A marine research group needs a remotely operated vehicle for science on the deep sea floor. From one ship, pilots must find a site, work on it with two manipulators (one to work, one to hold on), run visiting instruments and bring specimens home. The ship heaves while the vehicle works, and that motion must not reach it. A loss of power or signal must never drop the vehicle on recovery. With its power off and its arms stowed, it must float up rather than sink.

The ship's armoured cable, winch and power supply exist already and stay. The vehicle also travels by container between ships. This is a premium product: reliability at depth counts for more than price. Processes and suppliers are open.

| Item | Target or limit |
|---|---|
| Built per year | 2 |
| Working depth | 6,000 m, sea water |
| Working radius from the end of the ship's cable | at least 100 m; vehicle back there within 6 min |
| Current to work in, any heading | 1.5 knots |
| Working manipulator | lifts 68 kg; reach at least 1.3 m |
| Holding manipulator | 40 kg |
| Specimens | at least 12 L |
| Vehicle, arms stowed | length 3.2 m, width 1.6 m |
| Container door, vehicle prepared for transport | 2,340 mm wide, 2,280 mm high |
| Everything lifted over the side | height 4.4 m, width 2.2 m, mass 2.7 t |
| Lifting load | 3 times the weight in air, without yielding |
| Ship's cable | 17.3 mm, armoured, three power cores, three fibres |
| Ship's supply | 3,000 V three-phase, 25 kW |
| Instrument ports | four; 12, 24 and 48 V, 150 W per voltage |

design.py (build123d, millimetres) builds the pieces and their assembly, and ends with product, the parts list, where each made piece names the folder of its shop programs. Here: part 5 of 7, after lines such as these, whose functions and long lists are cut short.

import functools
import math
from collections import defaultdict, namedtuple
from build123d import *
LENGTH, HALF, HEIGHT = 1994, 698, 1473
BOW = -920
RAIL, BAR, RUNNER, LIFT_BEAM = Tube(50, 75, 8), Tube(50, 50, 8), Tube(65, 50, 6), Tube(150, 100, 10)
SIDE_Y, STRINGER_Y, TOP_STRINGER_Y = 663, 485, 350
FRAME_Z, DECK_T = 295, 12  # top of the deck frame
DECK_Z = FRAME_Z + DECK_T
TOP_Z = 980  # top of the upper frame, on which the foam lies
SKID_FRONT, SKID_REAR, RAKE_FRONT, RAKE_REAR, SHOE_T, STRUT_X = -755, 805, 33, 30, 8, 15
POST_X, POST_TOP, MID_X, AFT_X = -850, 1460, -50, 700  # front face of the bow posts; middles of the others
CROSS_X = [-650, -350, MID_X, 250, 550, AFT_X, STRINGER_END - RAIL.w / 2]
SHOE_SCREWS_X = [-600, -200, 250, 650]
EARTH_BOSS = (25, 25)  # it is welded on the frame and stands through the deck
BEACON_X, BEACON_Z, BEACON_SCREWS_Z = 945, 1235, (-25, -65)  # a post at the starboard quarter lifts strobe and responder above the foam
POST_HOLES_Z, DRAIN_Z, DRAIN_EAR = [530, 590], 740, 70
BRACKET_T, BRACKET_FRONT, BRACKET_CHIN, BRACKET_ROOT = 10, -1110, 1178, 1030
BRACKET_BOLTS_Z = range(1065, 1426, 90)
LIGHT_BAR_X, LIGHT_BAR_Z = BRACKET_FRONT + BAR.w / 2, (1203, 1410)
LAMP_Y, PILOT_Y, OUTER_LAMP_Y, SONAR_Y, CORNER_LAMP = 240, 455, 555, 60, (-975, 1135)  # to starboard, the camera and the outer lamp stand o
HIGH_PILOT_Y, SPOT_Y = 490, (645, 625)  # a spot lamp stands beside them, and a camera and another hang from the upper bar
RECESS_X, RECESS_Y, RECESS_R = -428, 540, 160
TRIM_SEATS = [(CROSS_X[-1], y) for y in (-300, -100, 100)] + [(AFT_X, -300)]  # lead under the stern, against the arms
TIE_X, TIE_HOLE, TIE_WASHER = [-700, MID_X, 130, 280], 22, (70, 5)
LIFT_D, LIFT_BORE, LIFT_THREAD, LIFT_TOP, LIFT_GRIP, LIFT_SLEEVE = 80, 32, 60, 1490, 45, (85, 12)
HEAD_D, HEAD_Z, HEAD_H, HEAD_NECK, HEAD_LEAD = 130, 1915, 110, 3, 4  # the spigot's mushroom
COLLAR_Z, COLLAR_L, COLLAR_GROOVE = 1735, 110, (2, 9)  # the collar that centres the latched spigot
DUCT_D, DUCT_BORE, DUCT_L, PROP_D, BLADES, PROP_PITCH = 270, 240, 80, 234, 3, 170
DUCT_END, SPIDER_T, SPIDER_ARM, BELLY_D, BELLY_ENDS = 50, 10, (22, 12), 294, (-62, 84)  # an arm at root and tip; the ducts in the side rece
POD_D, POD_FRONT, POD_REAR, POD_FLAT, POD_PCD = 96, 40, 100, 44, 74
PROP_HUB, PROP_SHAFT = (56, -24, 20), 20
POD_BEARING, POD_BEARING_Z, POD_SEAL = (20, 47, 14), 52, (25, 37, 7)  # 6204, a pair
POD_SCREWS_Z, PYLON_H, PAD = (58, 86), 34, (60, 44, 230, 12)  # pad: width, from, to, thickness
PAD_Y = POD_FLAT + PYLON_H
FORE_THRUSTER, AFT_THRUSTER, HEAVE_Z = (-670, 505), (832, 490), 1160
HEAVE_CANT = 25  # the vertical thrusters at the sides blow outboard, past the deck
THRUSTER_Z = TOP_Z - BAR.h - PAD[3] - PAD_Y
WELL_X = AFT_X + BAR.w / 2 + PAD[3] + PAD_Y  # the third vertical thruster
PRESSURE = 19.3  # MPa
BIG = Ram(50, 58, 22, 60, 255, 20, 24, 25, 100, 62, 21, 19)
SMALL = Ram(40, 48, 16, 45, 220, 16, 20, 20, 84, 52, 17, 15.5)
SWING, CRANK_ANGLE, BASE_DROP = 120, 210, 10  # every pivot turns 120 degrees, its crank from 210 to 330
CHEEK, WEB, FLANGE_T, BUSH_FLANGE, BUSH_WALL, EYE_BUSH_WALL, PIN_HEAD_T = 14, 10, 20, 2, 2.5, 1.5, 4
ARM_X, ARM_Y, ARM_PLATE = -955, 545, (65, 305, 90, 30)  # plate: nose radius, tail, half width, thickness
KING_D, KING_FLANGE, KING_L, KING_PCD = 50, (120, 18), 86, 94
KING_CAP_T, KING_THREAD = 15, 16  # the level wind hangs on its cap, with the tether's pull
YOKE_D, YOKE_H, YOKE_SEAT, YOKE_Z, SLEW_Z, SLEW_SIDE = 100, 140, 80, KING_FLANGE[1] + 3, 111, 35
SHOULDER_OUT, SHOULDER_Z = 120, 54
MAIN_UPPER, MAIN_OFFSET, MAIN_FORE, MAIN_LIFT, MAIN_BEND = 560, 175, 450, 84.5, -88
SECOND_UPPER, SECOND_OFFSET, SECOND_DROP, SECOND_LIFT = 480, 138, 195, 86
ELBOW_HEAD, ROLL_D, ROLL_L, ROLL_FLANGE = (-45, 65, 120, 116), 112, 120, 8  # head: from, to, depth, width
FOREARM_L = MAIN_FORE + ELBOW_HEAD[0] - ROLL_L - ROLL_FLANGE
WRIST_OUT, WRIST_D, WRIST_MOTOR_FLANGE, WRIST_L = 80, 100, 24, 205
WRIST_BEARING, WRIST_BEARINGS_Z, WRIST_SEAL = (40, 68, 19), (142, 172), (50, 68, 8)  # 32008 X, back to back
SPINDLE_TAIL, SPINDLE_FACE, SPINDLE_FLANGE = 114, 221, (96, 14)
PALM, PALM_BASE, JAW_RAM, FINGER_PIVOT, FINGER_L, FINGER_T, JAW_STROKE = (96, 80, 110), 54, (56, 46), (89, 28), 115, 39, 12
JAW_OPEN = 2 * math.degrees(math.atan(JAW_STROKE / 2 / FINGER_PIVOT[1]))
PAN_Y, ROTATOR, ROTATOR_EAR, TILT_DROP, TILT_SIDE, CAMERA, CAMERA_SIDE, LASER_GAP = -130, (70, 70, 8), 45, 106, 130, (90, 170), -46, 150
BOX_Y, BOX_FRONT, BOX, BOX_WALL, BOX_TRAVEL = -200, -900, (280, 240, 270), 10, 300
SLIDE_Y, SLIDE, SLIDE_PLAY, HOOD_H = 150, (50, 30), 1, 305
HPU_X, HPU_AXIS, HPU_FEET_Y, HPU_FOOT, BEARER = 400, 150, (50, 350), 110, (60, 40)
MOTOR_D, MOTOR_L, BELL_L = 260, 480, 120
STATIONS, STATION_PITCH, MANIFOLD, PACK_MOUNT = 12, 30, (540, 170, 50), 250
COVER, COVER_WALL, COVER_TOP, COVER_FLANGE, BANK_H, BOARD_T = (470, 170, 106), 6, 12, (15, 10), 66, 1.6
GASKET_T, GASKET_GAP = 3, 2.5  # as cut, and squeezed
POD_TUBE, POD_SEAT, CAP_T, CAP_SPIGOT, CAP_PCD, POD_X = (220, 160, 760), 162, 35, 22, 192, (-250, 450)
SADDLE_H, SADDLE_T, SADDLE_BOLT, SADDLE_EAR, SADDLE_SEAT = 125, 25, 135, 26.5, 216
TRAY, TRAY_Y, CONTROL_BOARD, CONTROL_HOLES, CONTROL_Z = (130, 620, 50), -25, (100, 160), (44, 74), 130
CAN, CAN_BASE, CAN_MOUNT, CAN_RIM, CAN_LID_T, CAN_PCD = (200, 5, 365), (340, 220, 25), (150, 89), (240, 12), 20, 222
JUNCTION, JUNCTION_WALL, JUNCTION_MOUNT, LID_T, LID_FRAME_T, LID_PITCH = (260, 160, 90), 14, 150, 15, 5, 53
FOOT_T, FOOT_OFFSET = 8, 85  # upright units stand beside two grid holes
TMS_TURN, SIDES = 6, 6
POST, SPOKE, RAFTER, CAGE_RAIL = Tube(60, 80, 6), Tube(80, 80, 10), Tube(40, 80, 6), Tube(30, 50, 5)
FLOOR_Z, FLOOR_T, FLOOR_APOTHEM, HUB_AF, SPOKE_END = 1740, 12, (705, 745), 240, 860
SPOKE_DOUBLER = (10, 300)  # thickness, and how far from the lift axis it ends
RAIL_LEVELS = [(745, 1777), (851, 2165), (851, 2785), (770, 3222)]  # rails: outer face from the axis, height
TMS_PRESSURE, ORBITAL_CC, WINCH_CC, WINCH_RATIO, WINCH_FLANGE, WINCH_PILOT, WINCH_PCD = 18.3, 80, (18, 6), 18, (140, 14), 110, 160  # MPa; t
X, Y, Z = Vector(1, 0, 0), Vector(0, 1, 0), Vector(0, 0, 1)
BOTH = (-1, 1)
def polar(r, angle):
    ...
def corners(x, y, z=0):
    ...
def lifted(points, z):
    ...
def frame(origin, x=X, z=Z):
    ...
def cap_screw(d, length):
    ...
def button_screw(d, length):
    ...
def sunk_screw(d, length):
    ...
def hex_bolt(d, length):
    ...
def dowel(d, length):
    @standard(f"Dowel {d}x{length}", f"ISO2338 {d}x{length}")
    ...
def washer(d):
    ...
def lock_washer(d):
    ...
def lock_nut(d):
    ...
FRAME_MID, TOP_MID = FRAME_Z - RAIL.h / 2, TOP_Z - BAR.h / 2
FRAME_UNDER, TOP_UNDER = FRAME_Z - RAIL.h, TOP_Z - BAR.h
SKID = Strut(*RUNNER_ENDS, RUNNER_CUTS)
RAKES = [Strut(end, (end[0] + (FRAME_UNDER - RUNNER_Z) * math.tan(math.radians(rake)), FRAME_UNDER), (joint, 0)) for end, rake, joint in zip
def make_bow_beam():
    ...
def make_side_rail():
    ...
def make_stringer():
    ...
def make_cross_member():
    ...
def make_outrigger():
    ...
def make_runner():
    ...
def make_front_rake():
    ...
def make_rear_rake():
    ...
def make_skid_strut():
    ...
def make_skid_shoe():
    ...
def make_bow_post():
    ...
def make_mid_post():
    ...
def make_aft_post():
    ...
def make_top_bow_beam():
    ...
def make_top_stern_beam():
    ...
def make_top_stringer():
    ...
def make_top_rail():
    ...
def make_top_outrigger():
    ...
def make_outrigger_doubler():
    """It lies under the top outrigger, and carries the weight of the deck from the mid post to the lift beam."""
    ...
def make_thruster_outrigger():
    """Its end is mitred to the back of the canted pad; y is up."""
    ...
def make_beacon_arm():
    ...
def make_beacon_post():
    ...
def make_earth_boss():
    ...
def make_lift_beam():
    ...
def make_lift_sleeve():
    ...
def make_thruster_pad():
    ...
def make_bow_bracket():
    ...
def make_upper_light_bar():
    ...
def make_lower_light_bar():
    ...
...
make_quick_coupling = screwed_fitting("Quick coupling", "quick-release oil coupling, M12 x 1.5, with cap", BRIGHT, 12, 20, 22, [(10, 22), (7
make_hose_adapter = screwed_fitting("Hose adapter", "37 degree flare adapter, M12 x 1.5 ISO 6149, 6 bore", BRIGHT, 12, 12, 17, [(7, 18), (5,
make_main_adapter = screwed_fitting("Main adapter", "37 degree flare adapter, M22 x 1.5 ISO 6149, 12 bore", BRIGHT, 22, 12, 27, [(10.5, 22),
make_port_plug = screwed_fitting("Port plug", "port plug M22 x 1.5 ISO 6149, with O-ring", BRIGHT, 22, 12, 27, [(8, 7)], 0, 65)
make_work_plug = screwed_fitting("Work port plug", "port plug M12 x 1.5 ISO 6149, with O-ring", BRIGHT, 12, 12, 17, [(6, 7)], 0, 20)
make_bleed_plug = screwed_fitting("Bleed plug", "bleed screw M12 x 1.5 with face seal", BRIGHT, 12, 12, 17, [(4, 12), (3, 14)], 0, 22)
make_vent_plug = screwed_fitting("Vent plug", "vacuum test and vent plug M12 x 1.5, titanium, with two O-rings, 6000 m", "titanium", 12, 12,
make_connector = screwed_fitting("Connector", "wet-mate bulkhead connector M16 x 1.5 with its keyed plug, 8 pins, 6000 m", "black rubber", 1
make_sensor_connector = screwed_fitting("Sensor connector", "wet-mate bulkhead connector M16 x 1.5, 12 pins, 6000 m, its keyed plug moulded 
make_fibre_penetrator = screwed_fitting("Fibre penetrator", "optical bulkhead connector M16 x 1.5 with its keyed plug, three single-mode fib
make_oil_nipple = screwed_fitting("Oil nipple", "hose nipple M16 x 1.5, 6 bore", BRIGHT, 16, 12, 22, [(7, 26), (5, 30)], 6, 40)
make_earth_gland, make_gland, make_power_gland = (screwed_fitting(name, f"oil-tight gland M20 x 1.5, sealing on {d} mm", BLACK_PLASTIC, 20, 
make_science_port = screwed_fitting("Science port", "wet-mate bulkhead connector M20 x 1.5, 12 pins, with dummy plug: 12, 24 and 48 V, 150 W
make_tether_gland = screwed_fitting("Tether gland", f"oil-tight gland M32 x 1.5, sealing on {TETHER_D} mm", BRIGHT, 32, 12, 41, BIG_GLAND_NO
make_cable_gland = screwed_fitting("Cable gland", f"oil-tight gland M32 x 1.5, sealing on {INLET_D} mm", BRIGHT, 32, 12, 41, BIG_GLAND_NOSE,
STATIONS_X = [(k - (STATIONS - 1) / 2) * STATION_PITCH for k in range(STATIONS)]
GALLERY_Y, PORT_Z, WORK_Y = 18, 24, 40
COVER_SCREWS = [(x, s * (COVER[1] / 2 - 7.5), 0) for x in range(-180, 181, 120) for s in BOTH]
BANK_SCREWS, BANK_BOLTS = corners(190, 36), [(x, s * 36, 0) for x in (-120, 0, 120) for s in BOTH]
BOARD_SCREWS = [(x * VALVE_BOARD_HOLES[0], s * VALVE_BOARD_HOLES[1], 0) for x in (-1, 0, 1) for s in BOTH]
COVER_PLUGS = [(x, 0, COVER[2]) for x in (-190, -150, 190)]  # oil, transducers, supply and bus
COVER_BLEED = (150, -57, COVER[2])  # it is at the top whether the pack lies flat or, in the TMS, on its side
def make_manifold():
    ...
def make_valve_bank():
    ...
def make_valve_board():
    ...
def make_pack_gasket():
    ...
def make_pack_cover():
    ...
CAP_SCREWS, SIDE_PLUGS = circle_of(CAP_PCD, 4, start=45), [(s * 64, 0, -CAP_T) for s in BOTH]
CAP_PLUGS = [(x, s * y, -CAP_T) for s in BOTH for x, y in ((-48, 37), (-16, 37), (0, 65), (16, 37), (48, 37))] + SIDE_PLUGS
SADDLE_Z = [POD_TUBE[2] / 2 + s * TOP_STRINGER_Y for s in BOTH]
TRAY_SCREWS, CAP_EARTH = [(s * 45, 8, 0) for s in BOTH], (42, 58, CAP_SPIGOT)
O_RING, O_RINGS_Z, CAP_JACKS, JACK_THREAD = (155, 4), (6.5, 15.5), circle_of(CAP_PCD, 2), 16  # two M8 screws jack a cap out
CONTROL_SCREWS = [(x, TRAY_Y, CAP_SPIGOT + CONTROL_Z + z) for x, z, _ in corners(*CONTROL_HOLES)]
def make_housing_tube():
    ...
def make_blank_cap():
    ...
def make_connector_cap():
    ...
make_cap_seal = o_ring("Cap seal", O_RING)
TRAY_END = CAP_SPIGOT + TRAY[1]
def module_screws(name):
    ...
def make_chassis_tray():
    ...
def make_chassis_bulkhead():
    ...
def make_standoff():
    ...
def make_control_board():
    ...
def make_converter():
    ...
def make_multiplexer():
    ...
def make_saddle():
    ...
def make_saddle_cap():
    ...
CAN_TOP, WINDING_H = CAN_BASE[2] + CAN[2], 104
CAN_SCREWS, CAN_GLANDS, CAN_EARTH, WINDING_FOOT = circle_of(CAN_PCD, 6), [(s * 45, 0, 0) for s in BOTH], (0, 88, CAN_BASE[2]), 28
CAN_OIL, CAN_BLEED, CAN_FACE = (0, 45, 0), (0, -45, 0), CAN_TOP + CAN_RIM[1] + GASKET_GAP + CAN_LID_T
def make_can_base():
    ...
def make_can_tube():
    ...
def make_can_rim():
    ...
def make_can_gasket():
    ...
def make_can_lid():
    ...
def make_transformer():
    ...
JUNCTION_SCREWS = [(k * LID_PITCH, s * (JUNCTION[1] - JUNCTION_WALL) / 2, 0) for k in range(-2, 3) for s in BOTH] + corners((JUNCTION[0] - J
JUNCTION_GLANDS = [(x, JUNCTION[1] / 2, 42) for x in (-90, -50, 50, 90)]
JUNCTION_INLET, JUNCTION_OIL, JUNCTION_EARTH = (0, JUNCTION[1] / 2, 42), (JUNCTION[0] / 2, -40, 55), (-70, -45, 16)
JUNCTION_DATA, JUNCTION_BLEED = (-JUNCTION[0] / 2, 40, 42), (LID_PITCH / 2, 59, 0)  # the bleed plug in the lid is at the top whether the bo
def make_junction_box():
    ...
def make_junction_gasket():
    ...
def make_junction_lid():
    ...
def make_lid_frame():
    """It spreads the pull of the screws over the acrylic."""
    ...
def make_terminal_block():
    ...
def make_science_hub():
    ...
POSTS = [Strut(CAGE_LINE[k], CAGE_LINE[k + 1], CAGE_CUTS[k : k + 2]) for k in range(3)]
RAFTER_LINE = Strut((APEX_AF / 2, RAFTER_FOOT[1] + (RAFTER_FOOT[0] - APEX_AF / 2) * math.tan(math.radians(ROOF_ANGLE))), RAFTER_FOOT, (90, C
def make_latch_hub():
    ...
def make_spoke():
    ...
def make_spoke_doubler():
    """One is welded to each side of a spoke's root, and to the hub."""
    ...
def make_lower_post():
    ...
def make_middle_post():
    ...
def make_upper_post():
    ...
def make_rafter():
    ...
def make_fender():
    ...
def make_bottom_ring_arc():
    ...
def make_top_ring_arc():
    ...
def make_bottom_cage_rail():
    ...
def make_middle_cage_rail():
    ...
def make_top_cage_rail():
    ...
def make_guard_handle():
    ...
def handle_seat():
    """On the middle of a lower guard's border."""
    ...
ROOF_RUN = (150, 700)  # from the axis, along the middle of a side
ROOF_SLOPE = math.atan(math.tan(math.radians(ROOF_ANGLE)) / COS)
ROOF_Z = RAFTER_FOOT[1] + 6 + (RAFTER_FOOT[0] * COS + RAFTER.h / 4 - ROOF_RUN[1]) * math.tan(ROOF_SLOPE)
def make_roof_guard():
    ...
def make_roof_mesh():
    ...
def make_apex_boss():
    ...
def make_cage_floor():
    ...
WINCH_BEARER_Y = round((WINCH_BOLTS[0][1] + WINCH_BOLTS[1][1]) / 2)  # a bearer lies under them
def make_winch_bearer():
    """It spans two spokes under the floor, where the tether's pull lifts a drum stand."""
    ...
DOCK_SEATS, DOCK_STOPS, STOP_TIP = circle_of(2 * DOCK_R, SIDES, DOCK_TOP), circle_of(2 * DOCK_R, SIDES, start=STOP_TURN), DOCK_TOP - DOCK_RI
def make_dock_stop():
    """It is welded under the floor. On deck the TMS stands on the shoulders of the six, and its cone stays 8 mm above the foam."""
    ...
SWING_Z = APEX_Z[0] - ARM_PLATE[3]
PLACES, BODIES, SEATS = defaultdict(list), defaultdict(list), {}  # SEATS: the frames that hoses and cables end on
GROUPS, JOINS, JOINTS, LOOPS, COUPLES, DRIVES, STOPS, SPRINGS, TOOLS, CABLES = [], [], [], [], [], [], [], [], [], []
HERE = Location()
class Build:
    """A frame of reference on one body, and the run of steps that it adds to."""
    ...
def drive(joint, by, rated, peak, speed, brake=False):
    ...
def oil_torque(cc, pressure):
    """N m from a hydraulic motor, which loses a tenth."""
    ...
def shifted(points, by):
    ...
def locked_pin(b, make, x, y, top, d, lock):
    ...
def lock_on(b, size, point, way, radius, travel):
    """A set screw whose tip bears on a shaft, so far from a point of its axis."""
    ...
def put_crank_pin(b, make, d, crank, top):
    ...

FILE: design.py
def put_ram(b, name, parts, base, crank, other, *moves):
    """A ram in the xy plane, from a pin of b's body to the crank of the other body; parts: barrel, rod, and any bush for the rod's eye."""
    aim = math.degrees(math.atan2(crank[1] - base[1], crank[0] - base[0]))
    pair = [b.add(parts[0], Pos(*base) * Rot(0, 0, aim), f"{name} barrel"), b.add(parts[1], Pos(*crank) * Rot(0, 0, aim), f"{name} rod")]
    if parts[2:]:
        bench = b.aside(body=f"{name} rod")
        bench.step(pair)
        bench.put(parts[2], Pos(*crank, -parts[2].length / 2), Z * 30, press=[pair[1]])
        b.fit(bench, f"{name} ram", *moves)
    else:
        b.step(pair, *moves)
    SEATS[name] = b.at(Pos(*base) * Rot(0, 0, aim), f"{name} barrel")
    b.joint(f"{name} barrel", f"{name} barrel", (*base, 0))
    b.at(body=f"{name} barrel").joint(f"{name} rod", f"{name} rod", (*crank, 0), (*polar(1, aim), 0), kind="slide")
    b.loop(f"{name} rod", other, (*crank, 0))
    return pair


def bush_tongue(b, ram, tongue):
    for side in (HERE, Rot(180, 0, 0)):
        b.at(side).put(BUSHES[ram], Pos(0, 0, tongue_of(ram) / 2), Z * 14, press=[tongue])

def pivot(link, name, ram, tongue, angle, move):
    """Pins a ram to the crank of a tongue. Both frames have this pivot at their origin; in the link's, the ram's base lies toward +x."""
    pair = put_ram(link, name, RAMS[ram], (ram.base, -BASE_DROP), crank_pin(ram, angle), tongue.body, move)
    put_crank_pin(tongue, CRANK_PINS[ram], ram.pin, crank_pin(ram), tongue_of(ram) / 2)
    drive(name, pair, *ram_torques(ram), 30, True)


def stretch_on(b, make, z, part):
    seal = b.add(make, Pos(0, 0, z))
    b.step([seal], in_place="opened")
    JOINS.append([seal, part, "press"])  # it is stretched into its groove


def slew(b, name, make_head, body, span, *way_out):
    """Kingpin, head and ram on a slew plate; returns the head's frame and copy."""
    far = b.via(*way_out)
    far.put(dowel(*SLEW_DOWEL), [Pos(*p) for p in lifted(PLATE_DOWELS, -SLEW_DOWEL[1] / 2)], Z * 30, press=[SEATS[f"{name} plate"]])
    far.put(make_slew_anchor, Pos(*ANCHOR_AT), Z * 30)
    far.screws(cap_screw(12, 35), shifted(corners(*ANCHOR_BOLTS, ANCHOR_FOOT[2]), ANCHOR_AT), -Z)
    b.put(make_kingpin, HERE, Z * 30)
    b.screws(cap_screw(10, 25), lifted(KING_SCREWS, KING_FLANGE[1] - 10.5), -Z)
    seat = Pos(0, 0, YOKE_Z)
    bench = b.aside(seat, body)
    head = bench.put(make_head)
    bench.put(make_king_bush, Rot(180, 0, 0), Z * -30, press=[head])
    bench.put(make_king_bush, Pos(0, 0, YOKE_SEAT), Z * 90, press=[head])
    far.fit(bench, f"{name} head", Z * 100)
    b.put(make_kingpin_cap, Pos(0, 0, KING_FLANGE[1] + KING_L), Z * 70)
    b.screws(cap_screw(KING_THREAD, 40), [(0, 0, KING_FLANGE[1] + KING_L + KING_CAP_T)], -Z, lock_washer(KING_THREAD))
    level, crank = b.at(Pos(0, 0, YOKE_Z + SLEW_Z)), SLEW_CRANK
    pair = put_ram(level, name, RAMS[SMALL], ANCHOR_AT, crank, body, Y * -28.5, X * -45, Z * 120)
    locked_pin(level.via(*way_out), RAM_PINS[SMALL], *ANCHOR_AT, width_of(SMALL) / 2, SMALL.pin, 180)
    put_crank_pin(b.via(Z * 30, *way_out).at(seat, body), make_slew_crank_pin, SMALL.pin, crank, YOKE_H)
    b.joint(name, body, span=list(span))
    drive(name, pair, *ram_torques(SMALL), 30, True)
    return b.at(seat, body), head


def wrist_drive(b, name, body, speed, pressure=PRESSURE, make_housing=make_wrist_housing, flange=FLANGE_T):
    """Housing, bearings, spindle and motor, screwed together through any flange at the origin."""
    bench = b.aside()
    housing = bench.put(make_housing)
    inners = []
    for z, move in zip(WRIST_BEARINGS_Z, (-160, 40)):
        if inners:
            bench.at(body=body).put(make_bearing_spacer, Pos(0, 0, z - CONES_APART), Z * 50)
        outer, inner = bench.at(Pos(0, 0, z)).unit(make_wrist_bearing_outer, make_wrist_bearing_inner, body, Z * move)
        JOINS.append([outer, housing, "press"])
        inners.append(inner)
    bench.put(make_wrist_seal, Pos(0, 0, WRIST_L - 2) * Rot(180, 0, 0), Z * 20, press=[housing])
    bench.at(body=body).put(make_wrist_spindle, HERE, Z * 100, press=inners)
    bench.at(body=body).put(make_spindle_nut, Pos(0, 0, WRIST_BEARINGS_Z[0]), Z * -150)
    motor = bench.unit(make_wrist_motor, make_wrist_motor_shaft, body, Z * -140)
    b.fit(bench, f"{name} drive", Z * 60)
    b.screws(cap_screw(8, 40 + flange), lifted(WRIST_SCREWS, -flange), Z)
    b.joint(name, body)
    stall = oil_torque(ORBITAL_CC, pressure)
    drive(name, motor, int(0.93 * stall), int(stall), speed)
    SEATS[name] = b


def gripper(b, name, make_jaw, opened, payload):
    """Palm, jaw ram and two fingers on a wrist spindle; opened is 0 or 1."""
    pivot_z, out = FINGER_PIVOT
    lift, rod_body, pin_z = opened * JAW_STROKE, f"{name} rod", JAW_SHUT + opened * JAW_STROKE
    sides = [b.at(Rot(0, 0, turn) * frame((out, 0, pivot_z), Z, Y)) for turn in (0, 180)]
    pin, lean = (pin_z - pivot_z, -out, 0), (opened - 0.5) * JAW_OPEN
    bench, ram = b.aside(), b.aside(body=rod_body)
    palm = bench.put(make_palm)
    pair = [bench.add(make_jaw_ram_barrel), ram.add(make_jaw_ram_rod, Pos(0, 0, lift))]
    ram.step(pair)
    ram.put(make_cross_pin, frame((0, 0, pin_z), X, Y), Y * 40, press=[pair[1]])
    for k, side in enumerate(sides):
        Build(side.place, f"{name} slider {k + 1}", ram.steps).put(make_slider_block, Pos(*pin[:2], TAIL_Z - 0.2) * Rot(0, 0, lean), Z * 20)
    bench.fit(ram, f"{name} ram", Z * -120)
    b.fit(bench, f"{name} palm", Z * 40)
    SEATS[name] = b
    b.screws(cap_screw(8, 55), lifted(PALM_SCREWS, PALM_BASE - 8), -Z)
    b.joint(name, rod_body, span=[-lift, JAW_STROKE - lift], kind="slide")
    STOPS.extend({"joint": name, "at": at, "between": pair} for at in (-lift, JAW_STROKE - lift))
    force = PRESSURE * math.pi * ((JAW_RAM[0] - 8) ** 2 - 20**2) / 4
    drive(name, pair, round(force, -2), round(1.2 * force, -2), 12, True)
    for k, side in enumerate(sides):
        finger, slider, slot = f"{name} finger {k + 1}", f"{name} slider {k + 1}", Vector(polar(1, 90 + lean))
        bench = side.aside(body=finger)
        bench.put(make_finger_bush, Pos(0, 0, -FINGER_BUSH_L / 2), Z * 40, press=[bench.put(make_jaw, Rot(0, 0, opened * JAW_OPEN))])
        side.fit(bench, finger, slot * 90)
        locked_pin(side, RAM_PINS[SMALL], 0, 0, PALM[1] / 2, SMALL.pin, 180)
        side.joint(finger, finger)
        side.at(body=finger).joint(slider, slider, pin, slot, kind="slide")
        side.loop(slider, rod_body, pin)
    TOOLS.append({"on": palm, "at": b.point((0, 0, pivot_z + FINGER_L - 20)), "payload_kg": payload})


# A stowed arm unfolds in turn: these pivots have their whole range once another has moved.
CLEAR_OF = {"main elbow": {"after": {"main shoulder": -30}}, "main wrist bend": {"after": {"main shoulder": -30, "main elbow": 30}}, "second shoulder": {"after": {"second elbow": 60}}}


def far_end(link, length):
    """The frame of a link seen from its far pivot, with the open side still toward -y."""
    return link.at(Pos(length, 0) * Rot(0, 180, 0))


def hang_link(link, name, ram, length, make_tongue, turn, body, hand_at=None):
    """Puts a tongue, with its bushes, its ram and any hand, into the far end of a link; returns the tongue's frame."""
    seat = Pos(length, 0) * Rot(0, 0, turn)
    bench = link.aside()
    tongue = bench.at(seat, body).put(make_tongue)
    bush_tongue(bench.at(seat, body), ram, tongue)
    pivot(far_end(bench, length), name, ram, bench.at(Pos(length, 0), body), CRANK_ANGLE + SWING, X * 150)
    if hand_at:
        hand(bench.at(seat * hand_at[0], body), *hand_at[1:])
    link.fit(bench, f"{name} tongue", Y * -200)
    locked_pin(link, PIVOT_PINS[ram], length, 0, width_of(ram) / 2, ram.pivot, 180)
    locked_pin(link, RAM_PINS[ram], length - ram.base, -BASE_DROP, width_of(ram) / 2, ram.pin, 90)
    link.joint(name, body, (length, 0, 0), span=[0, SWING], **CLEAR_OF.get(name, {}))
    return link.at(seat, body)


def arm_root(b, arm, ram, make_yoke, make_upper, lift, inboard):
    """Slew and shoulder; returns the frame of the upper arm."""
    head, tongue = slew(b, f"{arm} slew", make_yoke, f"{arm} yoke", (-SWING / 2, SWING / 2), inboard * 110, X * -700)
    root = head.at(frame((-SHOULDER_OUT, 0, SHOULDER_Z), -X, Y) * Rot(0, 0, lift))
    bush_tongue(root, ram, tongue)
    link = root.at(body=f"{arm} upper arm")
    pivot(link, f"{arm} shoulder", ram, root, CRANK_ANGLE, Y * -120)
    link.put(make_upper, HERE, X * 420)
    locked_pin(link, PIVOT_PINS[ram], 0, 0, width_of(ram) / 2, ram.pivot, 0)
    locked_pin(link, RAM_PINS[ram], ram.base, -BASE_DROP, width_of(ram) / 2, ram.pin, 90)
    root.joint(f"{arm} shoulder", link.body, span=[-SWING, 0], **CLEAR_OF.get(f"{arm} shoulder", {}))
    return link


def hand(flange, arm, *jaws):
    wrist_drive(flange, f"{arm} wrist roll", f"{arm} hand", 210)
    gripper(flange.at(Pos(0, 0, SPINDLE_FACE), f"{arm} hand"), f"{arm} jaw", *jaws)


def main_arm(b):
    upper = arm_root(b, "main", BIG, make_main_yoke, make_main_upper_arm, MAIN_LIFT, -Y)
    elbow = hang_link(upper, "main elbow", BIG, MAIN_UPPER, make_main_elbow, 0, "main elbow")
    roll = elbow.at(frame((ELBOW_HEAD[0], -MAIN_OFFSET, 0), Y, -X))
    actuator = roll.unit(make_roll_actuator, make_roll_actuator_shaft, "main forearm", Z * 60)
    elbow.screws(cap_screw(10, 35), shifted(ROLL_SCREWS, X * FLANGE_T), -X)
    elbow.put(make_elbow_cover, Plane.YZ.offset(ELBOW_HEAD[1]).location, X * 20)
    elbow.screws(button_screw(5, 10), shifted(LID_SCREWS, X * 3), -X)
    roll.joint("main forearm roll", "main forearm", span=[-135, 135])
    drive("main forearm roll", actuator, 400, 440, 60, True)
    forearm = elbow.at(frame((FOREARM_L - MAIN_FORE, -MAIN_OFFSET, 0), -X, -Z), "main forearm")
    forearm.put(make_forearm, HERE, X * 40)
    forearm.screws(cap_screw(8, 35), shifted(FOREARM_SCREWS, X * FLANGE_T), -X)
    knuckle_frame = hang_link(forearm, "main wrist bend", SMALL, FOREARM_L, make_wrist_knuckle, MAIN_BEND, "main wrist", (frame((WRIST_OUT, 0, 0), Y, X), "main", make_finger, 0, 68))
    SEATS["main arm"] = upper, elbow, forearm, knuckle_frame


def second_arm(b):
    upper = arm_root(b, "second", SMALL, make_second_yoke, make_second_upper_arm, SECOND_LIFT, Y)
    elbow = hang_link(upper, "second elbow", SMALL, SECOND_UPPER, make_second_elbow, 0, "second forearm", (frame((-SECOND_DROP, -SECOND_OFFSET, 0), Y, -X), "second", make_claw, 1, 40))
    SEATS["second arm"] = upper, elbow


RECESSED = ("port heave thruster", "starboard heave thruster")  # their ducts cover the pylon's screws, and go on last


def put_duct(b, make):
    b.put(make, HERE, Z * -140)
    across, length = (DUCT_D, 25) if make is make_duct else (BELLY_D, 35)
    for way in SPIDER_WAYS:
        b.screws(sunk_screw(5, length), [way * across / 2 + Z * SPIDER_Z], -way)


def thruster(b, name, *moves):
    bench = b.aside()
    rotor = bench.at(body=name)
    housing = bench.put(make_thruster_housing)
    inners = []
    for k in range(2):
        outer, inner = bench.at(Pos(0, 0, POD_BEARING_Z + k * POD_BEARING[2])).unit(make_thruster_bearing_outer, make_thruster_bearing_inner, name, Z * 50)
        JOINS.append([outer, housing, "press"])
        inners.append(inner)
    bench.put(make_thruster_seal, Pos(0, 0, POD_FRONT), Z * -15, press=[housing])
    shaft = rotor.put(make_thruster_shaft, HERE, Z * 130, press=inners)
    stretch_on(rotor, make_sleeve_seal, SLEEVE_RING_Z, shaft)
    motor = bench.unit(make_thruster_motor, make_thruster_motor_shaft, name, Z * 25)
    bench.screws(cap_screw(6, 20), lifted(POD_SCREWS, POD_REAR + 10), -Z)
    rotor.put(make_seal_sleeve, HERE, Z * -80)
    bench.put(make_duct_spider, HERE, Z * -70)
    bench.screws(cap_screw(6, 20), lifted(POD_SCREWS, POD_FRONT - SPIDER_T), Z)
    rotor.put(make_propeller_key, HERE, Y * 10, Z * -90, press=[shaft])
    rotor.put(make_propeller, HERE, Z * -70)
    rotor.put(make_propeller_cap, HERE, Z * -30)
    rotor.screws(cap_screw(8, 30), [(0, 0, PROP_HUB[1] - 15)], Z, lock_washer(8))  # it turns both ways: the key drives it, and the washer locks its screw
    bench.put(make_thruster_pylon, Pos(0, POD_FLAT + PYLON_H / 2, 0), Y * 20)
    if name not in RECESSED:
        put_duct(bench, make_duct)
    b.fit(bench, name, *moves)
    b.screws(cap_screw(8, 55), [(0, PAD_Y + PAD[3], z) for z in POD_SCREWS_Z], -Y)
    if name in RECESSED:
        put_duct(b, make_heave_duct)
    b.joint(name, name)
    drive(name, motor, 13, round(oil_torque(5, PRESSURE), 1), 10800)  # 5 cc at 193 bar and 9 L/min: 1800 rpm, and about 750 N
    SEATS[name] = b


def valve_pack(b, name, make_bank, stations, screw, *moves):
    bench, h = b.aside(), MANIFOLD[2]
    bench.put(make_manifold)
    for s in BOTH:
        bench.screws(make_hose_adapter, [(STATIONS_X[k], s * MANIFOLD[1] / 2, PORT_Z) for k in stations], Y * -s)
        bench.screws(make_work_plug, [(x, s * MANIFOLD[1] / 2, PORT_Z) for k, x in enumerate(STATIONS_X) if k not in stations], Y * -s)
        bench.screws(make_main_adapter if s > 0 else make_port_plug, [(s * MANIFOLD[0] / 2, g * GALLERY_Y, PORT_Z) for g in BOTH], X * -s)
    bench.put(make_bank, Pos(0, 0, h), Z * 30)
    bench.screws(cap_screw(6, 16), lifted(BANK_SCREWS, h + 8), -Z)
    bench.screws(cap_screw(8, 65), lifted(BANK_BOLTS, h + BANK_H - 12), -Z)
    bench.put(make_valve_board, Pos(0, 0, h + BANK_H), Z * 30)
    bench.screws(cap_screw(4, 8), lifted(BOARD_SCREWS, h + BANK_H + BOARD_T), -Z)
    bench.put(make_pack_gasket, Pos(0, 0, h), Z * 90)
    bench.put(make_pack_cover, Pos(0, 0, h + GASKET_GAP), Z * 90)
    bench.screws(cap_screw(6, 20), lifted(COVER_SCREWS, h + GASKET_GAP + COVER_FLANGE[1]), -Z)
    bench.screws(make_oil_nipple, shifted(COVER_PLUGS[:1], Z * (h + GASKET_GAP)), -Z)
    for make, plug in zip((make_sensor_connector, make_connector, make_bleed_plug), [*COVER_PLUGS[1:], COVER_BLEED]):
        bench.screws(make, shifted([plug], Z * (h + GASKET_GAP)), -Z)
    b.fit(bench, name, *moves)
    b.screws(screw, [(s * PACK_MOUNT, 0, h) for s in BOTH], -Z)
    SEATS[name] = b


def seal_cap(b, cap):
    for z in O_RINGS_Z:
        stretch_on(b, make_cap_seal, z, cap)


FIBRE_PLUGS = {"bow housing": 11, "stern housing": 0, "TMS housing": 7}


def electronics_housing(b, name, *moves):
    chassis = b.aside()
    tray = chassis.put(make_chassis_tray)
    chassis.put(make_standoff, [frame(Vector(p) - Y * 2, X, Y) for p in CONTROL_SCREWS], Y * -12, press=[tray])
    cap = chassis.put(make_connector_cap, HERE, Z * -30)
    chassis.screws(cap_screw(5, 10), lifted(TRAY_SCREWS, CAP_SPIGOT + 2), -Z)
    chassis.screws(cap_screw(5, 8), [CAP_EARTH], -Z)
    chassis.put(make_chassis_bulkhead, Pos(0, 0, TRAY_END), Z * 30)
    chassis.screws(cap_screw(5, 12), lifted(TRAY_SCREWS, TRAY_END - 2), Z)
    for make, unit in ((make_converter, "converter"), (make_multiplexer, "multiplexer")):
        chassis.put(make, HERE, Y * 120)
        chassis.screws(cap_screw(5, 10), module_screws(unit), Y)
    chassis.put(make_control_board, frame((0, TRAY_Y + 6, CAP_SPIGOT + CONTROL_Z), X, Y), Y * 120)
    chassis.screws(cap_screw(3, 6), shifted(CONTROL_SCREWS, Y * (6 + BOARD_T)), -Y)
    chassis.screws(make_connector, [p for k, p in enumerate(CAP_PLUGS) if k != FIBRE_PLUGS[name]], Z)
    chassis.screws(make_fibre_penetrator, [CAP_PLUGS[FIBRE_PLUGS[name]]], Z)
    seal_cap(chassis, cap)
    far = Pos(0, 0, POD_TUBE[2]) * Rot(180, 0, 0)
    lid = b.aside(far)
    seal_cap(lid, lid.put(make_blank_cap))
    lid.screws(make_vent_plug, [(0, 0, -CAP_T)], Z)
    bench = b.aside()
    bench.put(make_housing_tube)
    for end, group, part in ((bench, chassis, "chassis"), (bench.at(far), lid, "end")):
        end.fit(group, f"{name} {part}", Z * -700)
        end.screws(cap_screw(6, 45), lifted(CAP_SCREWS, -CAP_T), Z)
    bench.put(make_saddle, [Pos(0, 0, z) for z in SADDLE_Z], Y * 110)
    bench.put(make_saddle_cap, [Pos(0, 0, z) * Rot(0, 0, 180) for z in SADDLE_Z], Y * -110)
    b.fit(bench, name, *moves)
    b.screws(cap_screw(8, 160), [(s * SADDLE_BOLT, -SADDLE_EAR, z) for s in BOTH for z in SADDLE_Z], Y, washer(8))
    SEATS[name] = b


def transformer_can(b, name, screw, *moves):
    bench, lid = b.aside(), CAN_TOP + CAN_RIM[1] + GASKET_GAP
    base = bench.put(make_can_base)
    wall = bench.put(make_can_tube, HERE, Z * 30, weld=[base])
    bench.put(make_can_rim, Pos(0, 0, CAN_TOP), Z * 30, weld=[wall])
    bench.screws(cap_screw(5, 8), [CAN_EARTH], -Z)
    bench.put(make_transformer, Pos(0, 0, CAN_BASE[2]), Z * 420)
    bench.screws(cap_screw(12, 40), [(0, 0, CAN_BASE[2] + WINDING_FOOT)], -Z)
    bench.put(make_can_gasket, Pos(0, 0, lid - GASKET_GAP), Z * 20)
    bench.put(make_can_lid, Pos(0, 0, lid), Z * 20)
    bench.screws(cap_screw(6, 30), lifted(CAN_SCREWS, lid + CAN_LID_T), -Z)
    for make, points in ((make_gland, CAN_GLANDS), (make_oil_nipple, [CAN_OIL]), (make_bleed_plug, [CAN_BLEED])):
        bench.screws(make, lifted(points, CAN_FACE), -Z)
    b.fit(bench, name, *moves)
    b.screws(screw, corners(*CAN_MOUNT, CAN_BASE[2]), -Z)
    SEATS[name] = b


BOX_FITTINGS = {  # the inlet, the four outlets, and what stands inside; a gland in the end wall takes fibres or data
    "vehicle junction box": (make_tether_gland, [make_earth_gland, make_gland, make_gland, make_power_gland], make_terminal_block),
    "science box": (make_cable_gland, [make_science_port] * 4, make_science_hub),
    "TMS junction box": (make_cable_gland, [make_gland] * 3 + [make_power_gland], make_terminal_block),
}


def junction_box(b, name, screw, *moves):
    bench, h, (make_inlet, outlets, make_inside) = b.aside(), JUNCTION[2], BOX_FITTINGS[name]
    bench.put(make_junction_box)
    bench.put(make_inside, Pos(0, 0, 16), Z * 90)
    bench.screws(cap_screw(5, 12), [(s * 90, 0, 22) for s in BOTH], -Z)
    for make in dict.fromkeys(outlets):
        bench.screws(make, [p for p, fitting in zip(JUNCTION_GLANDS, outlets) if fitting is make], -Y)
    bench.screws(cap_screw(5, 6), [JUNCTION_EARTH], -Z)
    bench.screws(make_inlet, [JUNCTION_INLET], -Y)
    bench.screws(make_oil_nipple, [JUNCTION_OIL], -X)
    bench.screws(make_gland, [JUNCTION_DATA], X)
    bench.put(make_junction_gasket, Pos(0, 0, h), Z * 20)
    bench.put(make_junction_lid, Pos(0, 0, h + GASKET_GAP), Z * 20)
    bench.screws(make_bleed_plug, lifted([JUNCTION_BLEED], h + GASKET_GAP + LID_T), -Z)
    bench.put(make_lid_frame, Pos(0, 0, h + GASKET_GAP + LID_T), Z * 20)
    bench.screws(cap_screw(6, 35), lifted(JUNCTION_SCREWS, h + GASKET_GAP + LID_T + LID_FRAME_T), -Z)
    b.fit(bench, name, *moves)
    b.screws(screw, [(s * JUNCTION_MOUNT, 0, FOOT_T) for s in BOTH], -Z)
    SEATS[name] = b


def stand_unit(b, make, screw, *moves, foot=FOOT_T):
    b.put(make, HERE, *moves)
    b.screws(screw, lifted(FOOT_SCREWS, foot), -Z)
    SEATS.setdefault(make, []).append(b)


def hang_unit(b, make, screw, through, *way_out, move=Z * -60):
    b.put(make, HERE, move)
    b.via(*way_out).screws(screw, [(0, 0, through)], -Z)
    SEATS.setdefault(make, []).append(b)


# ---------------------------------------------------------------- the vehicle

ACROSS = Rot(0, 0, 90)
SIDE_VIEW = Plane.XZ.location
SIDE_NAMES, PACK_X = {-1: "port", 1: "starboard"}, {-1: 100, 1: -100}
PACK_FUNCTIONS = {  # from the bow end of each valve pack
    -1: [f"second {name}" for name in ("slew", "shoulder", "elbow", "wrist roll", "jaw")] + ["specimen box"] + [f"port {name} thruster" for name in ("bow", "heave", "stern")],
    1: [f"main {name}" for name in ("slew", "shoulder", "elbow", "forearm roll", "wrist bend", "wrist roll", "jaw")] + [f"starboard {name} thruster" for name in ("bow", "heave", "stern")] + ["stern heave thruster"],
}
DECK_UNITS = [  # place on the grid, heading, and the way out if it isn't straight
    (make_gyro, (MID_X, -100, 180), Z * 54, Y * -400, Z * -42, X * -1100),
    (make_compensator, (CROSS_X[1], 100, 0)),
    (make_compensator, (MID_X, 300, 180), Z * 12, Y * 200, X * -1100),
    (make_compensator, (900, STRINGER_Y, -90)),
    (make_ctd, (CROSS_X[4], -100, 0)),
    (make_filter, (AFT_X, -200, 180)),
    (make_filter, (AFT_X, 200, 180)),
    (make_starter, (AFT_X, STRINGER_Y, 90), Z * 12, X * 125, Y * 300),
    (make_compensator, (400, STRINGER_Y, 90), X * 150, Y * 300),
]
FRAME_EARTH = (MID_X, 0, FRAME_Z + EARTH_BOSS[1])
ARM_SEATS = {s: Pos(ARM_X, s * ARM_Y, FRAME_Z + ARM_PLATE[3]) for s in BOTH}
THRUSTER_SEATS = {
    **{f"{side} bow thruster": frame((FORE_THRUSTER[0], s * FORE_THRUSTER[1], THRUSTER_Z), (s, -1, 0), (-1, -s, 0)) for s, side in SIDE_NAMES.items()},
    **{f"{side} stern thruster": frame((AFT_THRUSTER[0], s * AFT_THRUSTER[1], THRUSTER_Z), (-s, -1, 0), (-1, s, 0)) for s, side in SIDE_NAMES.items()},
    **{f"{side} heave thruster": frame((RECESS_X, s * RECESS_Y, HEAVE_Z), (s, 0, 0), (0, *polar(1, s * HEAVE_CANT - 90))) for s, side in SIDE_NAMES.items()},
    "stern heave thruster": frame((WELL_X, 0, HEAVE_Z), -Y, -Z),
}

def weld_frame(b):
    """The deck frame and skid, then the posts and the upper frame."""
    across = lambda x, z, s=1: Pos(x, 0, z) * Rot(0, 0, 90 * s)
    bow = b.put(make_bow_beam, across(BOW + RAIL.w / 2, FRAME_MID))
    stringers = b.put(make_stringer, [Pos(0, s * STRINGER_Y, FRAME_MID) for s in BOTH], Z * 100, weld=[bow])
    crosses = b.put(make_cross_member, [across(x, FRAME_MID) for x in CROSS_X], Z * 100, weld=stringers)
    b.put(make_earth_boss, Pos(*FRAME_EARTH[:2], FRAME_Z), Z * 30, weld=[crosses[CROSS_X.index(MID_X)]])
    pads, tops, posts, doublers = {}, {}, {}, []
    for s, stringer in zip(BOTH, stringers):
        side = b.at(Pos(0, s * STRINGER_Y, 0))
        rail = b.put(make_side_rail, Pos(0, s * SIDE_Y, FRAME_MID), Z * 100, weld=[bow])
        b.put(make_outrigger, [across(x, FRAME_MID, s) for x in (CROSS_X[0] - 50, MID_X, AFT_X)], Z * 100, weld=[stringer, rail])
        SEATS["main slew plate" if s > 0 else "second slew plate"] = b.put(make_slew_plate, ARM_SEATS[s], Z * 50, weld=[bow, stringer])
        legs = [side.put(make, SIDE_VIEW * rake.place, Z * -60, weld=[stringer]) for make, rake in zip((make_front_rake, make_rear_rake), RAKES)]
        legs.append(side.put(make_skid_strut, frame((STRUT_X, 0, 0), Z, X), Z * -60, weld=[stringer]))
        side.put(make_runner, SIDE_VIEW * SKID.place, Z * -80, weld=legs)
        posts[s] = [b.put(make_bow_post, frame((POST_X + RAIL.h / 2, s * SIDE_Y, 0), Z, X * s), Z * 60, weld=[rail]), b.put(make_mid_post, frame((MID_X, s * SIDE_Y, 0), Z, X), Z * 60, weld=[rail])]
        posts[s].append(b.put(make_aft_post, frame((AFT_X, s * TOP_STRINGER_Y, 0), Z, X), Z * 60, weld=[crosses[CROSS_X.index(AFT_X)]]))
    front = b.put(make_top_bow_beam, across(POST_X + BAR.w / 2, TOP_MID), X * -80, weld=[posts[s][0] for s in BOTH])
    rear = b.put(make_top_stern_beam, across(AFT_X, TOP_MID), Z * 80, weld=[posts[s][2] for s in BOTH])
    for s, side in SIDE_NAMES.items():
        tops[s] = b.put(make_top_stringer, Pos(0, s * TOP_STRINGER_Y, TOP_MID), Z * 80, weld=[front, rear])
        rail = b.put(make_top_rail, Pos(0, s * SIDE_Y, TOP_MID), Z * 80, weld=[posts[s][1], rear])
        outrigger = b.put(make_top_outrigger, across(MID_X, TOP_MID, s), Z * 80, weld=[tops[s], rail])
        doublers.append(b.put(make_outrigger_doubler, across(MID_X, TOP_MID - BAR.h, s), X * 80, weld=[tops[s], outrigger, posts[s][1]]))
        stub = b.put(make_thruster_outrigger, frame((RECESS_X, 0, TOP_MID), Y * s, X * s), Z * 80, weld=[tops[s]])
        pads.update({f"{side} bow thruster": [tops[s], front], f"{side} stern thruster": [rear, rail], f"{side} heave thruster": [stub]})
    arm = b.put(make_beacon_arm, Pos(0, SIDE_Y, TOP_MID), Z * 80, weld=[rail])
    b.put(make_beacon_post, frame((BEACON_X, SIDE_Y, 0), Z, X), Z * 60, weld=[arm])
    beam = b.put(make_lift_beam, across(0, TOP_Z - LIFT_BEAM.h / 2), Z * 120, weld=[*tops.values(), *doublers])
    b.put(make_lift_sleeve, HERE, Z * 120, weld=[beam])
    for name, seat in THRUSTER_SEATS.items():
        b.at(seat).put(make_thruster_pad, frame((0, PAD_Y + PAD[3], 0), X, -Y), Y * -40, weld=pads.get(name, [rear]))


def light_frame(b):
    bench = b.aside()
    brackets = bench.put(make_bow_bracket, [Pos(0, y, 0) * SIDE_VIEW for y in (BRACKET_T - HALF, HALF)])
    for make, z in zip((make_lower_light_bar, make_upper_light_bar), LIGHT_BAR_Z):
        bench.put(make, Pos(LIGHT_BAR_X, 0, z) * ACROSS, X * -80, weld=brackets)
    under = LIGHT_BAR_Z[0] - BAR.h / 2
    for make, y in ((make_pilot_camera, -PILOT_Y), (make_lamp, -LAMP_Y), (make_lamp, LAMP_Y)):
        hang_unit(bench.at(Pos(LIGHT_BAR_X, y, under)), make, cap_screw(8, 20), BAR.wall, Z * 50, X * -200)
    for make, y in ((make_pilot_camera, PILOT_Y), (make_lamp, OUTER_LAMP_Y), (make_spot_lamp, SPOT_Y[0])):
        hang_unit(bench.at(Pos(LIGHT_BAR_X, y, under + BAR.h) * Rot(180, 0, 0)), make, cap_screw(8, 20), BAR.wall, Z * 50, move=X * -150)
    for make, y in ((make_pilot_camera, HIGH_PILOT_Y), (make_spot_lamp, SPOT_Y[1])):
        hang_unit(bench.at(Pos(LIGHT_BAR_X, y, LIGHT_BAR_Z[1] - BAR.h / 2)), make, cap_screw(8, 20), BAR.wall, Z * 50, move=X * -150)
    hang_unit(bench.at(frame((CORNER_LAMP[0], BRACKET_T - HALF, CORNER_LAMP[1]), X, -Y)), make_lamp, button_screw(8, 25), BRACKET_T)
    bench.put(make_sonar, Pos(BRACKET_FRONT, SONAR_Y, 0), X * -60)
    bench.via(X * 50).screws(cap_screw(8, 20), [(BRACKET_FRONT + BAR.wall, SONAR_Y, z) for z in LIGHT_BAR_Z], -X)
    b.fit(bench, "light frame", X * -200)
    for s in BOTH:
        b.screws(hex_bolt(8, 20), [(POST_X + RAIL.h / 2, s * HALF, z) for z in BRACKET_BOLTS_Z], Y * -s)


def camera_head(b):
    pan = b.at(frame((POST_X + BAR.w / 2, PAN_Y, TOP_UNDER), X, -Z))
    head = b.at(Pos(POST_X + BAR.w / 2, PAN_Y, TOP_UNDER - ROTATOR_FACE), "camera pan")
    tilt = head.at(frame((0, TILT_SIDE, -TILT_DROP), X, -Y))
    cradle = head.at(Pos(0, 0, -TILT_DROP), "camera tilt")
    for seat, name, make, carrier, span in ((pan, "camera pan", make_tilt_bracket, head, 90), (tilt, "camera tilt", make_camera_cradle, cradle, 45)):
        drive(name, seat.unit(make_rotator_case, make_rotator_output, name, Z * 40), 20, 27, 30, True)
        seat.screws(cap_screw(6, 16), [(0, s * ROTATOR_EAR, 8) for s in BOTH], -Z, washer(6))
        carrier.put(make, HERE, X * -120)
        seat.at(body=name).screws(cap_screw(6, 12), lifted(ROTATOR_SCREWS, ROTATOR_FACE + HEAD_T), -Z)
        seat.joint(name, name, span=[-span, span])
    shelf = -CAMERA_DROP - HEAD_T
    cradle.put(make_laser, [Pos(0, y, shelf) for y in LASERS_Y], Z * -30)
    cradle.screws(cap_screw(6, 16), [(0, y, -CAMERA_DROP) for y in LASERS_Y], -Z)
    cradle.put(make_hd_camera, Pos(0, CAMERA_SIDE, -CAMERA_DROP) * Rot(180, 0, 0), X * -220)
    cradle.screws(cap_screw(6, 16), [(s * 20, CAMERA_SIDE, shelf) for s in BOTH], Z)
    SEATS["camera head"] = pan, tilt, cradle


def specimen_box(b):
    b.put(make_slide_spacer, [Pos(SLIDE_SCREWS_X[0], s * SLIDE_Y, -DECK_T) for s in BOTH], Z * 20)
    b.put(make_box_slide, [Pos(0, s * SLIDE_Y, 0) for s in BOTH], Z * 40)
    b.screws(cap_screw(8, 55), [(SLIDE_SCREWS_X[2], s * SLIDE_Y, SLIDE[1]) for s in BOTH], -Z, washer(8))
    pair = b.unit(make_box_ram_barrel, make_box_ram_rod, "specimen box", Z * 60)
    b.screws(cap_screw(8, 30), [(BOX_RAM_FOOT, s * 50, 10) for s in BOTH], -Z)
    bench, z = b.aside(body="specimen box"), TRAY_Z + BOX_WALL + BOX[2] / 2
    floor = bench.put(make_box_floor, Pos(0, 0, TRAY_Z))
    ends = [bench.put(make, frame((x, 0, z), X, -Y), Z * 30, weld=[floor]) for make, x in ((make_box_front, BOX_WALL / 2), (make_box_back, BOX[0] - BOX_WALL / 2))]
    bench.put(make_box_side, [frame((0, s * (BOX[1] - BOX_WALL) / 2, z), Y, X) for s in BOTH], Z * 300, weld=[floor, *ends])
    b.fit(bench, "specimen box", X * -600)
    b.at(body="specimen box").screws(hex_bolt(10, 25), [(BOX[0] - BOX_WALL, 0, BOX_RAM_Z)], X, washer(10))
    hood = b.aside(Pos(HOOD_X, 0, 0))
    hood.put(make_hood_half, Rot(0, 0, 180), Y * 30, weld=[hood.put(make_hood_half)])
    b.fit(hood, "hood", X * -340)
    b.screws(cap_screw(8, 55), [(x, s * SLIDE_Y, SLIDE[1] + 2) for x in SLIDE_SCREWS_X[:2] for s in BOTH], -Z)
    b.joint("specimen box", "specimen box", axis=-X, span=[0, BOX_TRAVEL], kind="slide")
    STOPS.extend({"joint": "specimen box", "at": at, "between": pair} for at in (0, BOX_TRAVEL))
    drive("specimen box", pair, 430, 740, 100, True)  # at 15 bar, which the HDPE bears
    SEATS["specimen box"] = b


def power_unit(b):
    for y in HPU_FEET_Y:
        b.put(make_motor_bearer, frame((HPU_X, y, DECK_Z + BEARER[1] / 2), Y, X), Z * 60)
        b.screws(cap_screw(8, 60), [(x, y, DECK_Z + BEARER[1]) for x in CROSS_X[3:5]], -Z)
    seat = b.at(frame((HPU_X, HPU_FLANGE_Y, DECK_Z + BEARER[1] + HPU_AXIS), X, -Y))
    bench = seat.aside()
    motor = bench.unit(make_pump_motor, make_pump_motor_rotor, "pump shaft")
    bench.at(body="pump shaft").put(make_coupling, HERE, Z * 60, press=[motor[1]])  # keys carry the torque
    bench.put(make_motor_seal, Pos(0, 0, FACE_GROOVE[1] / 2), Z * 120)
    bench.put(make_bell_housing, HERE, Z * 120)
    bench.screws(cap_screw(12, 30), lifted(BELL_SCREWS, 16), -Z)
    for make, z in zip((make_oil_nipple, make_bleed_plug), BELL_PORTS_Z):
        bench.screws(make, [(0, BELL_FLAT, z)], -Y)
    bench.put(make_pump_seal, Pos(0, 0, BELL_L - FACE_GROOVE[1] / 2), Z * 20)
    bench.unit(make_pump, make_pump_shaft, "pump shaft", Z * 60)
    bench.screws(hex_bolt(12, 30), lifted(PUMP_SCREWS, BELL_L + 14), -Z)
    seat.fit(bench, "power unit", Y * 5, Z * -1200)
    seat.screws(hex_bolt(12, 30), [(x, 16 - HPU_AXIS, z) for x, z in MOTOR_FEET], -Y)
    seat.joint("pump shaft", "pump shaft")
    drive("pump shaft", motor, 101, 250, 10500)  # 18.6 kW at 1750 rpm
    SEATS["power unit"] = seat


def on_grid(b, x, y, turn):
    return b.at(Pos(x, y, DECK_Z) * Rot(0, 0, turn))


def build_vehicle(b):
    up, foot_screw = Z * 60, cap_screw(8, 30)
    weld_frame(b)
    for s in BOTH:
        shoe = b.at(frame((0, s * STRINGER_Y, SHOE_T / 2), Y, X))
        shoe.put(make_skid_shoe, HERE, Y * -30)
        shoe.screws(button_screw(6, 10), [(0, 0, x) for x in SHOE_SCREWS_X], Y)
        b.put(make_deck_half, Pos(0, 0, FRAME_Z) if s > 0 else Pos(0, 0, DECK_Z) * Rot(180, 0, 0), Z * 30, Y * -s * 300, X * -1700)
    b.put(make_stern_deck, Pos(0, 0, FRAME_Z), X * 450)
    b.screws(button_screw(8, 25), [(x, s * y, DECK_Z) for s in BOTH for x, y in ((150, SIDE_Y), (600, SIDE_Y), (550, 250), (CROSS_X[-1], 50))] + [(x, y, DECK_Z) for x, y in ((-550, STRINGER_Y), (-550, SIDE_Y), (750, -STRINGER_Y))], -Z, washer(8))
    b.screws(hex_bolt(8, 16), [FRAME_EARTH], -Z, lock_washer(8))
    under = Rot(180, 0, 0)
    stand_unit(b.at(Pos(AFT_X, 300, FRAME_UNDER) * under), make_dvl, cap_screw(8, 16), up)
    for x, y in TRIM_SEATS:
        stand_unit(b.at(Pos(x, y, FRAME_UNDER) * under), make_trim_weight, cap_screw(8, 70), up, foot=TRIM_H)
    for x in (CROSS_X[1], CROSS_X[4]):
        stand_unit(b.at(Pos(x, 0, FRAME_UNDER) * under), make_anode, cap_screw(8, 35), up, foot=25)
    b.put(make_lift_post, HERE, Z * 200)
    b.put(make_lift_nut, HERE, Z * -60)
    lock_on(b, (8, 12), (0, 0, LIFT_LOCKS_Z[0]), X, LIFT_THREAD / 2 - LOCK_SUNK, 40)
    grip, eyes = b.aside(Pos(0, 0, GRIP_Z)), [(0, s * GRIP_R, 0) for s in BOTH]
    grip.put(make_cable_grip)
    grip.put(make_grip_spacer, [Pos(*p) for p in eyes], Z * 400)
    b.fit(grip, "cable grip", Z * -300)
    b.screws(cap_screw(10, 80), lifted(eyes, GRIP_Z - GRIP_EYE_T), Z)
    for name, seat in THRUSTER_SEATS.items():
        thruster(b.at(seat), name, *([Y * -10, Z * -400] if "heave" in name else [Y * -10, Z * -10, Y * -190]))
    for s, side in SIDE_NAMES.items():
        SEATS[f"{side} drains"] = post = b.at(frame((MID_X + BAR.h / 2, s * SIDE_Y, DRAIN_Z), Z, X))
        post.put(make_drain_manifold, HERE, Z * 60)
        post.screws(cap_screw(6, 35), [(t * DRAIN_EAR, 0, DRAIN_BLOCK[1]) for t in BOTH], -Z)
    SEATS["reservoir"] = reservoir = on_grid(b, 100, 150, 0)
    reservoir.put(make_reservoir, HERE, Z * 10, X * 1200)
    reservoir.via(Z * 20, Y * -150, X * 1200).screws(foot_screw, [(s * 150, 0, FOOT_T) for s in BOTH], -Z)
    for name, x in zip(("bow housing", "stern housing"), POD_X):
        electronics_housing(b.at(frame((x, POD_TUBE[2] / 2, TOP_UNDER - SADDLE_H), X, -Y)), name, Y * -200, Z * -1300)
    junction_box(on_grid(b.via(Z * 110, X * 45, Y * -700), 100, -250, 0), "vehicle junction box", foot_screw, Z * 10)
    power_unit(b)
    for s, make, t, length in ((-1, make_shut_off_valve, 6, 12), (1, make_fill_panel, FILL_T, 20)):
        SEATS[make] = post = b.at(frame((AFT_X + BAR.h / 2, s * TOP_STRINGER_Y, sum(POST_HOLES_Z) / 2), Y * -s, X))
        post.put(make, HERE, Z * 400)
        post.screws(cap_screw(6, length), lifted(POST_SCREWS, t), -Z)
    post.screws(make_quick_coupling, lifted(FILL_PORTS, FILL_T), -Z)
    for make, at, *way_out in DECK_UNITS:
        stand_unit(on_grid(b.via(*way_out), *at), make, foot_screw, Z * 10)
    specimen_box(b.at(Pos(BOX_FRONT, BOX_Y, DECK_Z)))
    junction_box(on_grid(b.via(Z * 110, X * -1000), -500, 250, 0), "science box", foot_screw, up)
    for s, side in SIDE_NAMES.items():
        valve_pack(on_grid(b, PACK_X[s], s * STRINGER_Y, 0), f"{side} valve pack", make_valve_bank, range(len(PACK_FUNCTIONS[s])), cap_screw(8, 70), up)
    transformer_can(on_grid(b, -400, -(STRINGER_Y + SIDE_Y) / 2, 0), "vehicle transformer", cap_screw(8, 45), Z * 20, Y * -400)
    camera_head(b)
    main_arm(b.at(ARM_SEATS[1]))
    second_arm(b.at(ARM_SEATS[-1]))
    light_frame(b)
    for s, make in zip(BOTH, (make_strobe, make_vehicle_responder)):
        SEATS[make] = post = b.at(frame((BEACON_X + s * BAR.h / 2, SIDE_Y, BEACON_Z), X * s, Z))
        post.put(make, HERE, X * 60)
        post.screws(cap_screw(8, 16), [(FOOT_T, 0, z) for z in BEACON_SCREWS_Z], -X)
    bow = b.aside()
    bow_foam = bow.put(make_bow_foam)
    for make, (x0, x1, z0, z1), move in ((make_nose_foam, NOSE_SECTION, X * -20), (make_chin_foam, CHIN_SECTION, Z * -20)):
        bow.put(make, Pos((x0 + x1) / 2, 0, (z0 + z1) / 2) * SIDE_VIEW, move, glue=[bow_foam])
    b.fit(bow, "bow foam", Z * 950)
    for make in FOAM[1:]:
        b.put(make, HERE, Z * 600)
    ties = [(x, s * TOP_STRINGER_Y) for x in TIE_X for s in BOTH]
    for p in ties:
        doubler = BAR.h * (p[0] == MID_X)
        b.put(tie_rod(12, TIE_L + doubler), Pos(*p, HEIGHT + 24), Z * 670)
        b.put(lock_nut(12), Pos(*p, TOP_UNDER - doubler) * under, Z * -60, X * (200 if p[0] < 0 else -50), Y * math.copysign(450, p[1]))
    b.put(make_foam_washer, [Pos(*p, HEIGHT) for p in ties], Z * 40)
    b.put(lock_nut(12), [Pos(*p, HEIGHT + TIE_WASHER[1]) for p in ties], Z * 30)
    spigot = b.aside()
    spigot.put(make_spigot)
    spigot.put(make_spigot_collar, Pos(0, 0, COLLAR_Z), Z * -260)
    for s in BOTH:
        lock_on(spigot, (8, 20), (0, 0, COLLAR_Z), X * s, LIFT_D / 2 - COLLAR_GROOVE[0], 30)
    spigot.put(make_bend_stiffener, Pos(0, 0, HEAD_Z + HEAD_H), Z * 40)
    b.fit(spigot, "spigot", Z * 60)
    lock_on(b, (8, 12), (0, 0, LIFT_LOCKS_Z[1]), X, LIFT_THREAD / 2 - LOCK_SUNK, 20)


# ---------------------------------------------------------------- the TMS

HATCH_SIDE, TMS_STATIONS = 3, range(3, 9)
OUT = Y * -1900  # through an open side, before the guards are on; in the bay's frame the hatch lies the other way
HALF_TURN = Rot(0, 0, 180)


def put_guard(b, name, make_frame, make_mesh, seat=HERE, mesh_seat=HERE, handle=False, move=Y * 200):
    """The mesh is welded behind its frame on the bench."""
    bench = b.aside(seat)
    border = bench.put(make_frame)
    bench.at(mesh_seat).put(make_mesh, HERE, Z * -40, weld=[border])
    if handle:
        bench.put(make_guard_handle, handle_seat(), Y * 40, weld=[border])
    b.fit(bench, name, move)
    return border


def weld_cage(b):
    turns = [Rot(0, 0, 360 / SIDES * k) for k in range(SIDES)]
    both = lambda copies, k, first=0: [copies[(k + first) % SIDES], copies[(k + first + 1) % SIDES]]
    hub = b.put(make_latch_hub, HALF_TURN)
    spokes = b.put(make_spoke, [turn * Pos(0, 0, FLOOR_Z - SPOKE.h / 2) for turn in turns], Z * 100, weld=[hub])
    for turn, spoke in zip(turns, spokes):
        b.at(turn).put(make_spoke_doubler, [frame((0, s * (SPOKE.w + SPOKE_DOUBLER[0]) / 2, FLOOR_Z - SPOKE.h / 2), Y, X) for s in BOTH], Z * 100, weld=[hub, spoke])
    for k, turn in enumerate(turns):
        b.put(make_bottom_ring_arc, turn, Z * -100, weld=both(spokes, k))
    floor = b.put(make_cage_floor, HALF_TURN, Z * 40, weld=spokes)
    b.put(make_dock_stop, [Pos(*p) for p in DOCK_STOPS], Z * -100, weld=[floor])
    for k, flip in ((1, 180), (2, 0)):
        b.put(make_winch_bearer, turns[k] * Pos(0, WINCH_BEARER_Y, FLOOR_Z - POST.h / 2) * Rot(0, flip, 0), Z * -100, weld=[floor, *both(spokes, k, 1)])
    tiers = [spokes]
    for make, strut in zip((make_lower_post, make_middle_post, make_upper_post), POSTS):
        tiers.append(b.put(make, [turn * SIDE_VIEW * strut.place for turn in turns], Z * 60))
        JOINS.extend([upper, lower, "weld"] for upper, lower in zip(tiers[-1], tiers[-2]))
    for k, turn in enumerate(turns):
        side = b.at(turn)
        side.put(make_fender, SIDE_VIEW, X * 60, weld=[spokes[k], tiers[1][k]])
        for make, (apothem, z), tier in zip((make_bottom_cage_rail, make_middle_cage_rail, make_middle_cage_rail, make_top_cage_rail), RAIL_LEVELS, (1, 2, 2, 3)):
            if (k, make) != (HATCH_SIDE, make_middle_cage_rail):
                side.put(make, Pos(0, apothem - CAGE_RAIL.w / 2, z), Y * 200, weld=both(tiers[tier], k, 1))
    for k, turn in enumerate(turns):
        b.put(make_top_ring_arc, turn, Z * 100, weld=both(tiers[3], k))
    rafters = []
    for k, turn in enumerate(turns):
        rafters.append(b.at(turn).put(make_rafter, SIDE_VIEW * RAFTER_LINE.place, Vector(-0.3, 0, 1) * 100, weld=[tiers[3][k]]))
    bench = b.aside()
    boss = bench.put(make_apex_boss, Rot(0, 0, 30))
    SEATS["level wind plate"] = bench.put(make_slew_plate, SWING_SEAT, Z * -40, weld=[boss])
    b.fit(bench, "apex", Z * -1100, OUT)
    JOINS.extend([boss, rafter, "weld"] for rafter in rafters)
    for k, turn in enumerate(turns):
        normal = Vector(0, math.sin(ROOF_SLOPE), math.cos(ROOF_SLOPE))
        roof = put_guard(b.at(turn), f"roof guard {k + 1}", make_roof_guard, make_roof_mesh, frame((0, ROOF_RUN[1], ROOF_Z), -X, normal), move=normal * 100)
        JOINS.extend([roof, rafter, "weld"] for rafter in both(rafters, k, 1))
    return turns


SWING_SEAT = Pos(0, 0, SWING_Z) * Rot(0, 180, 0)
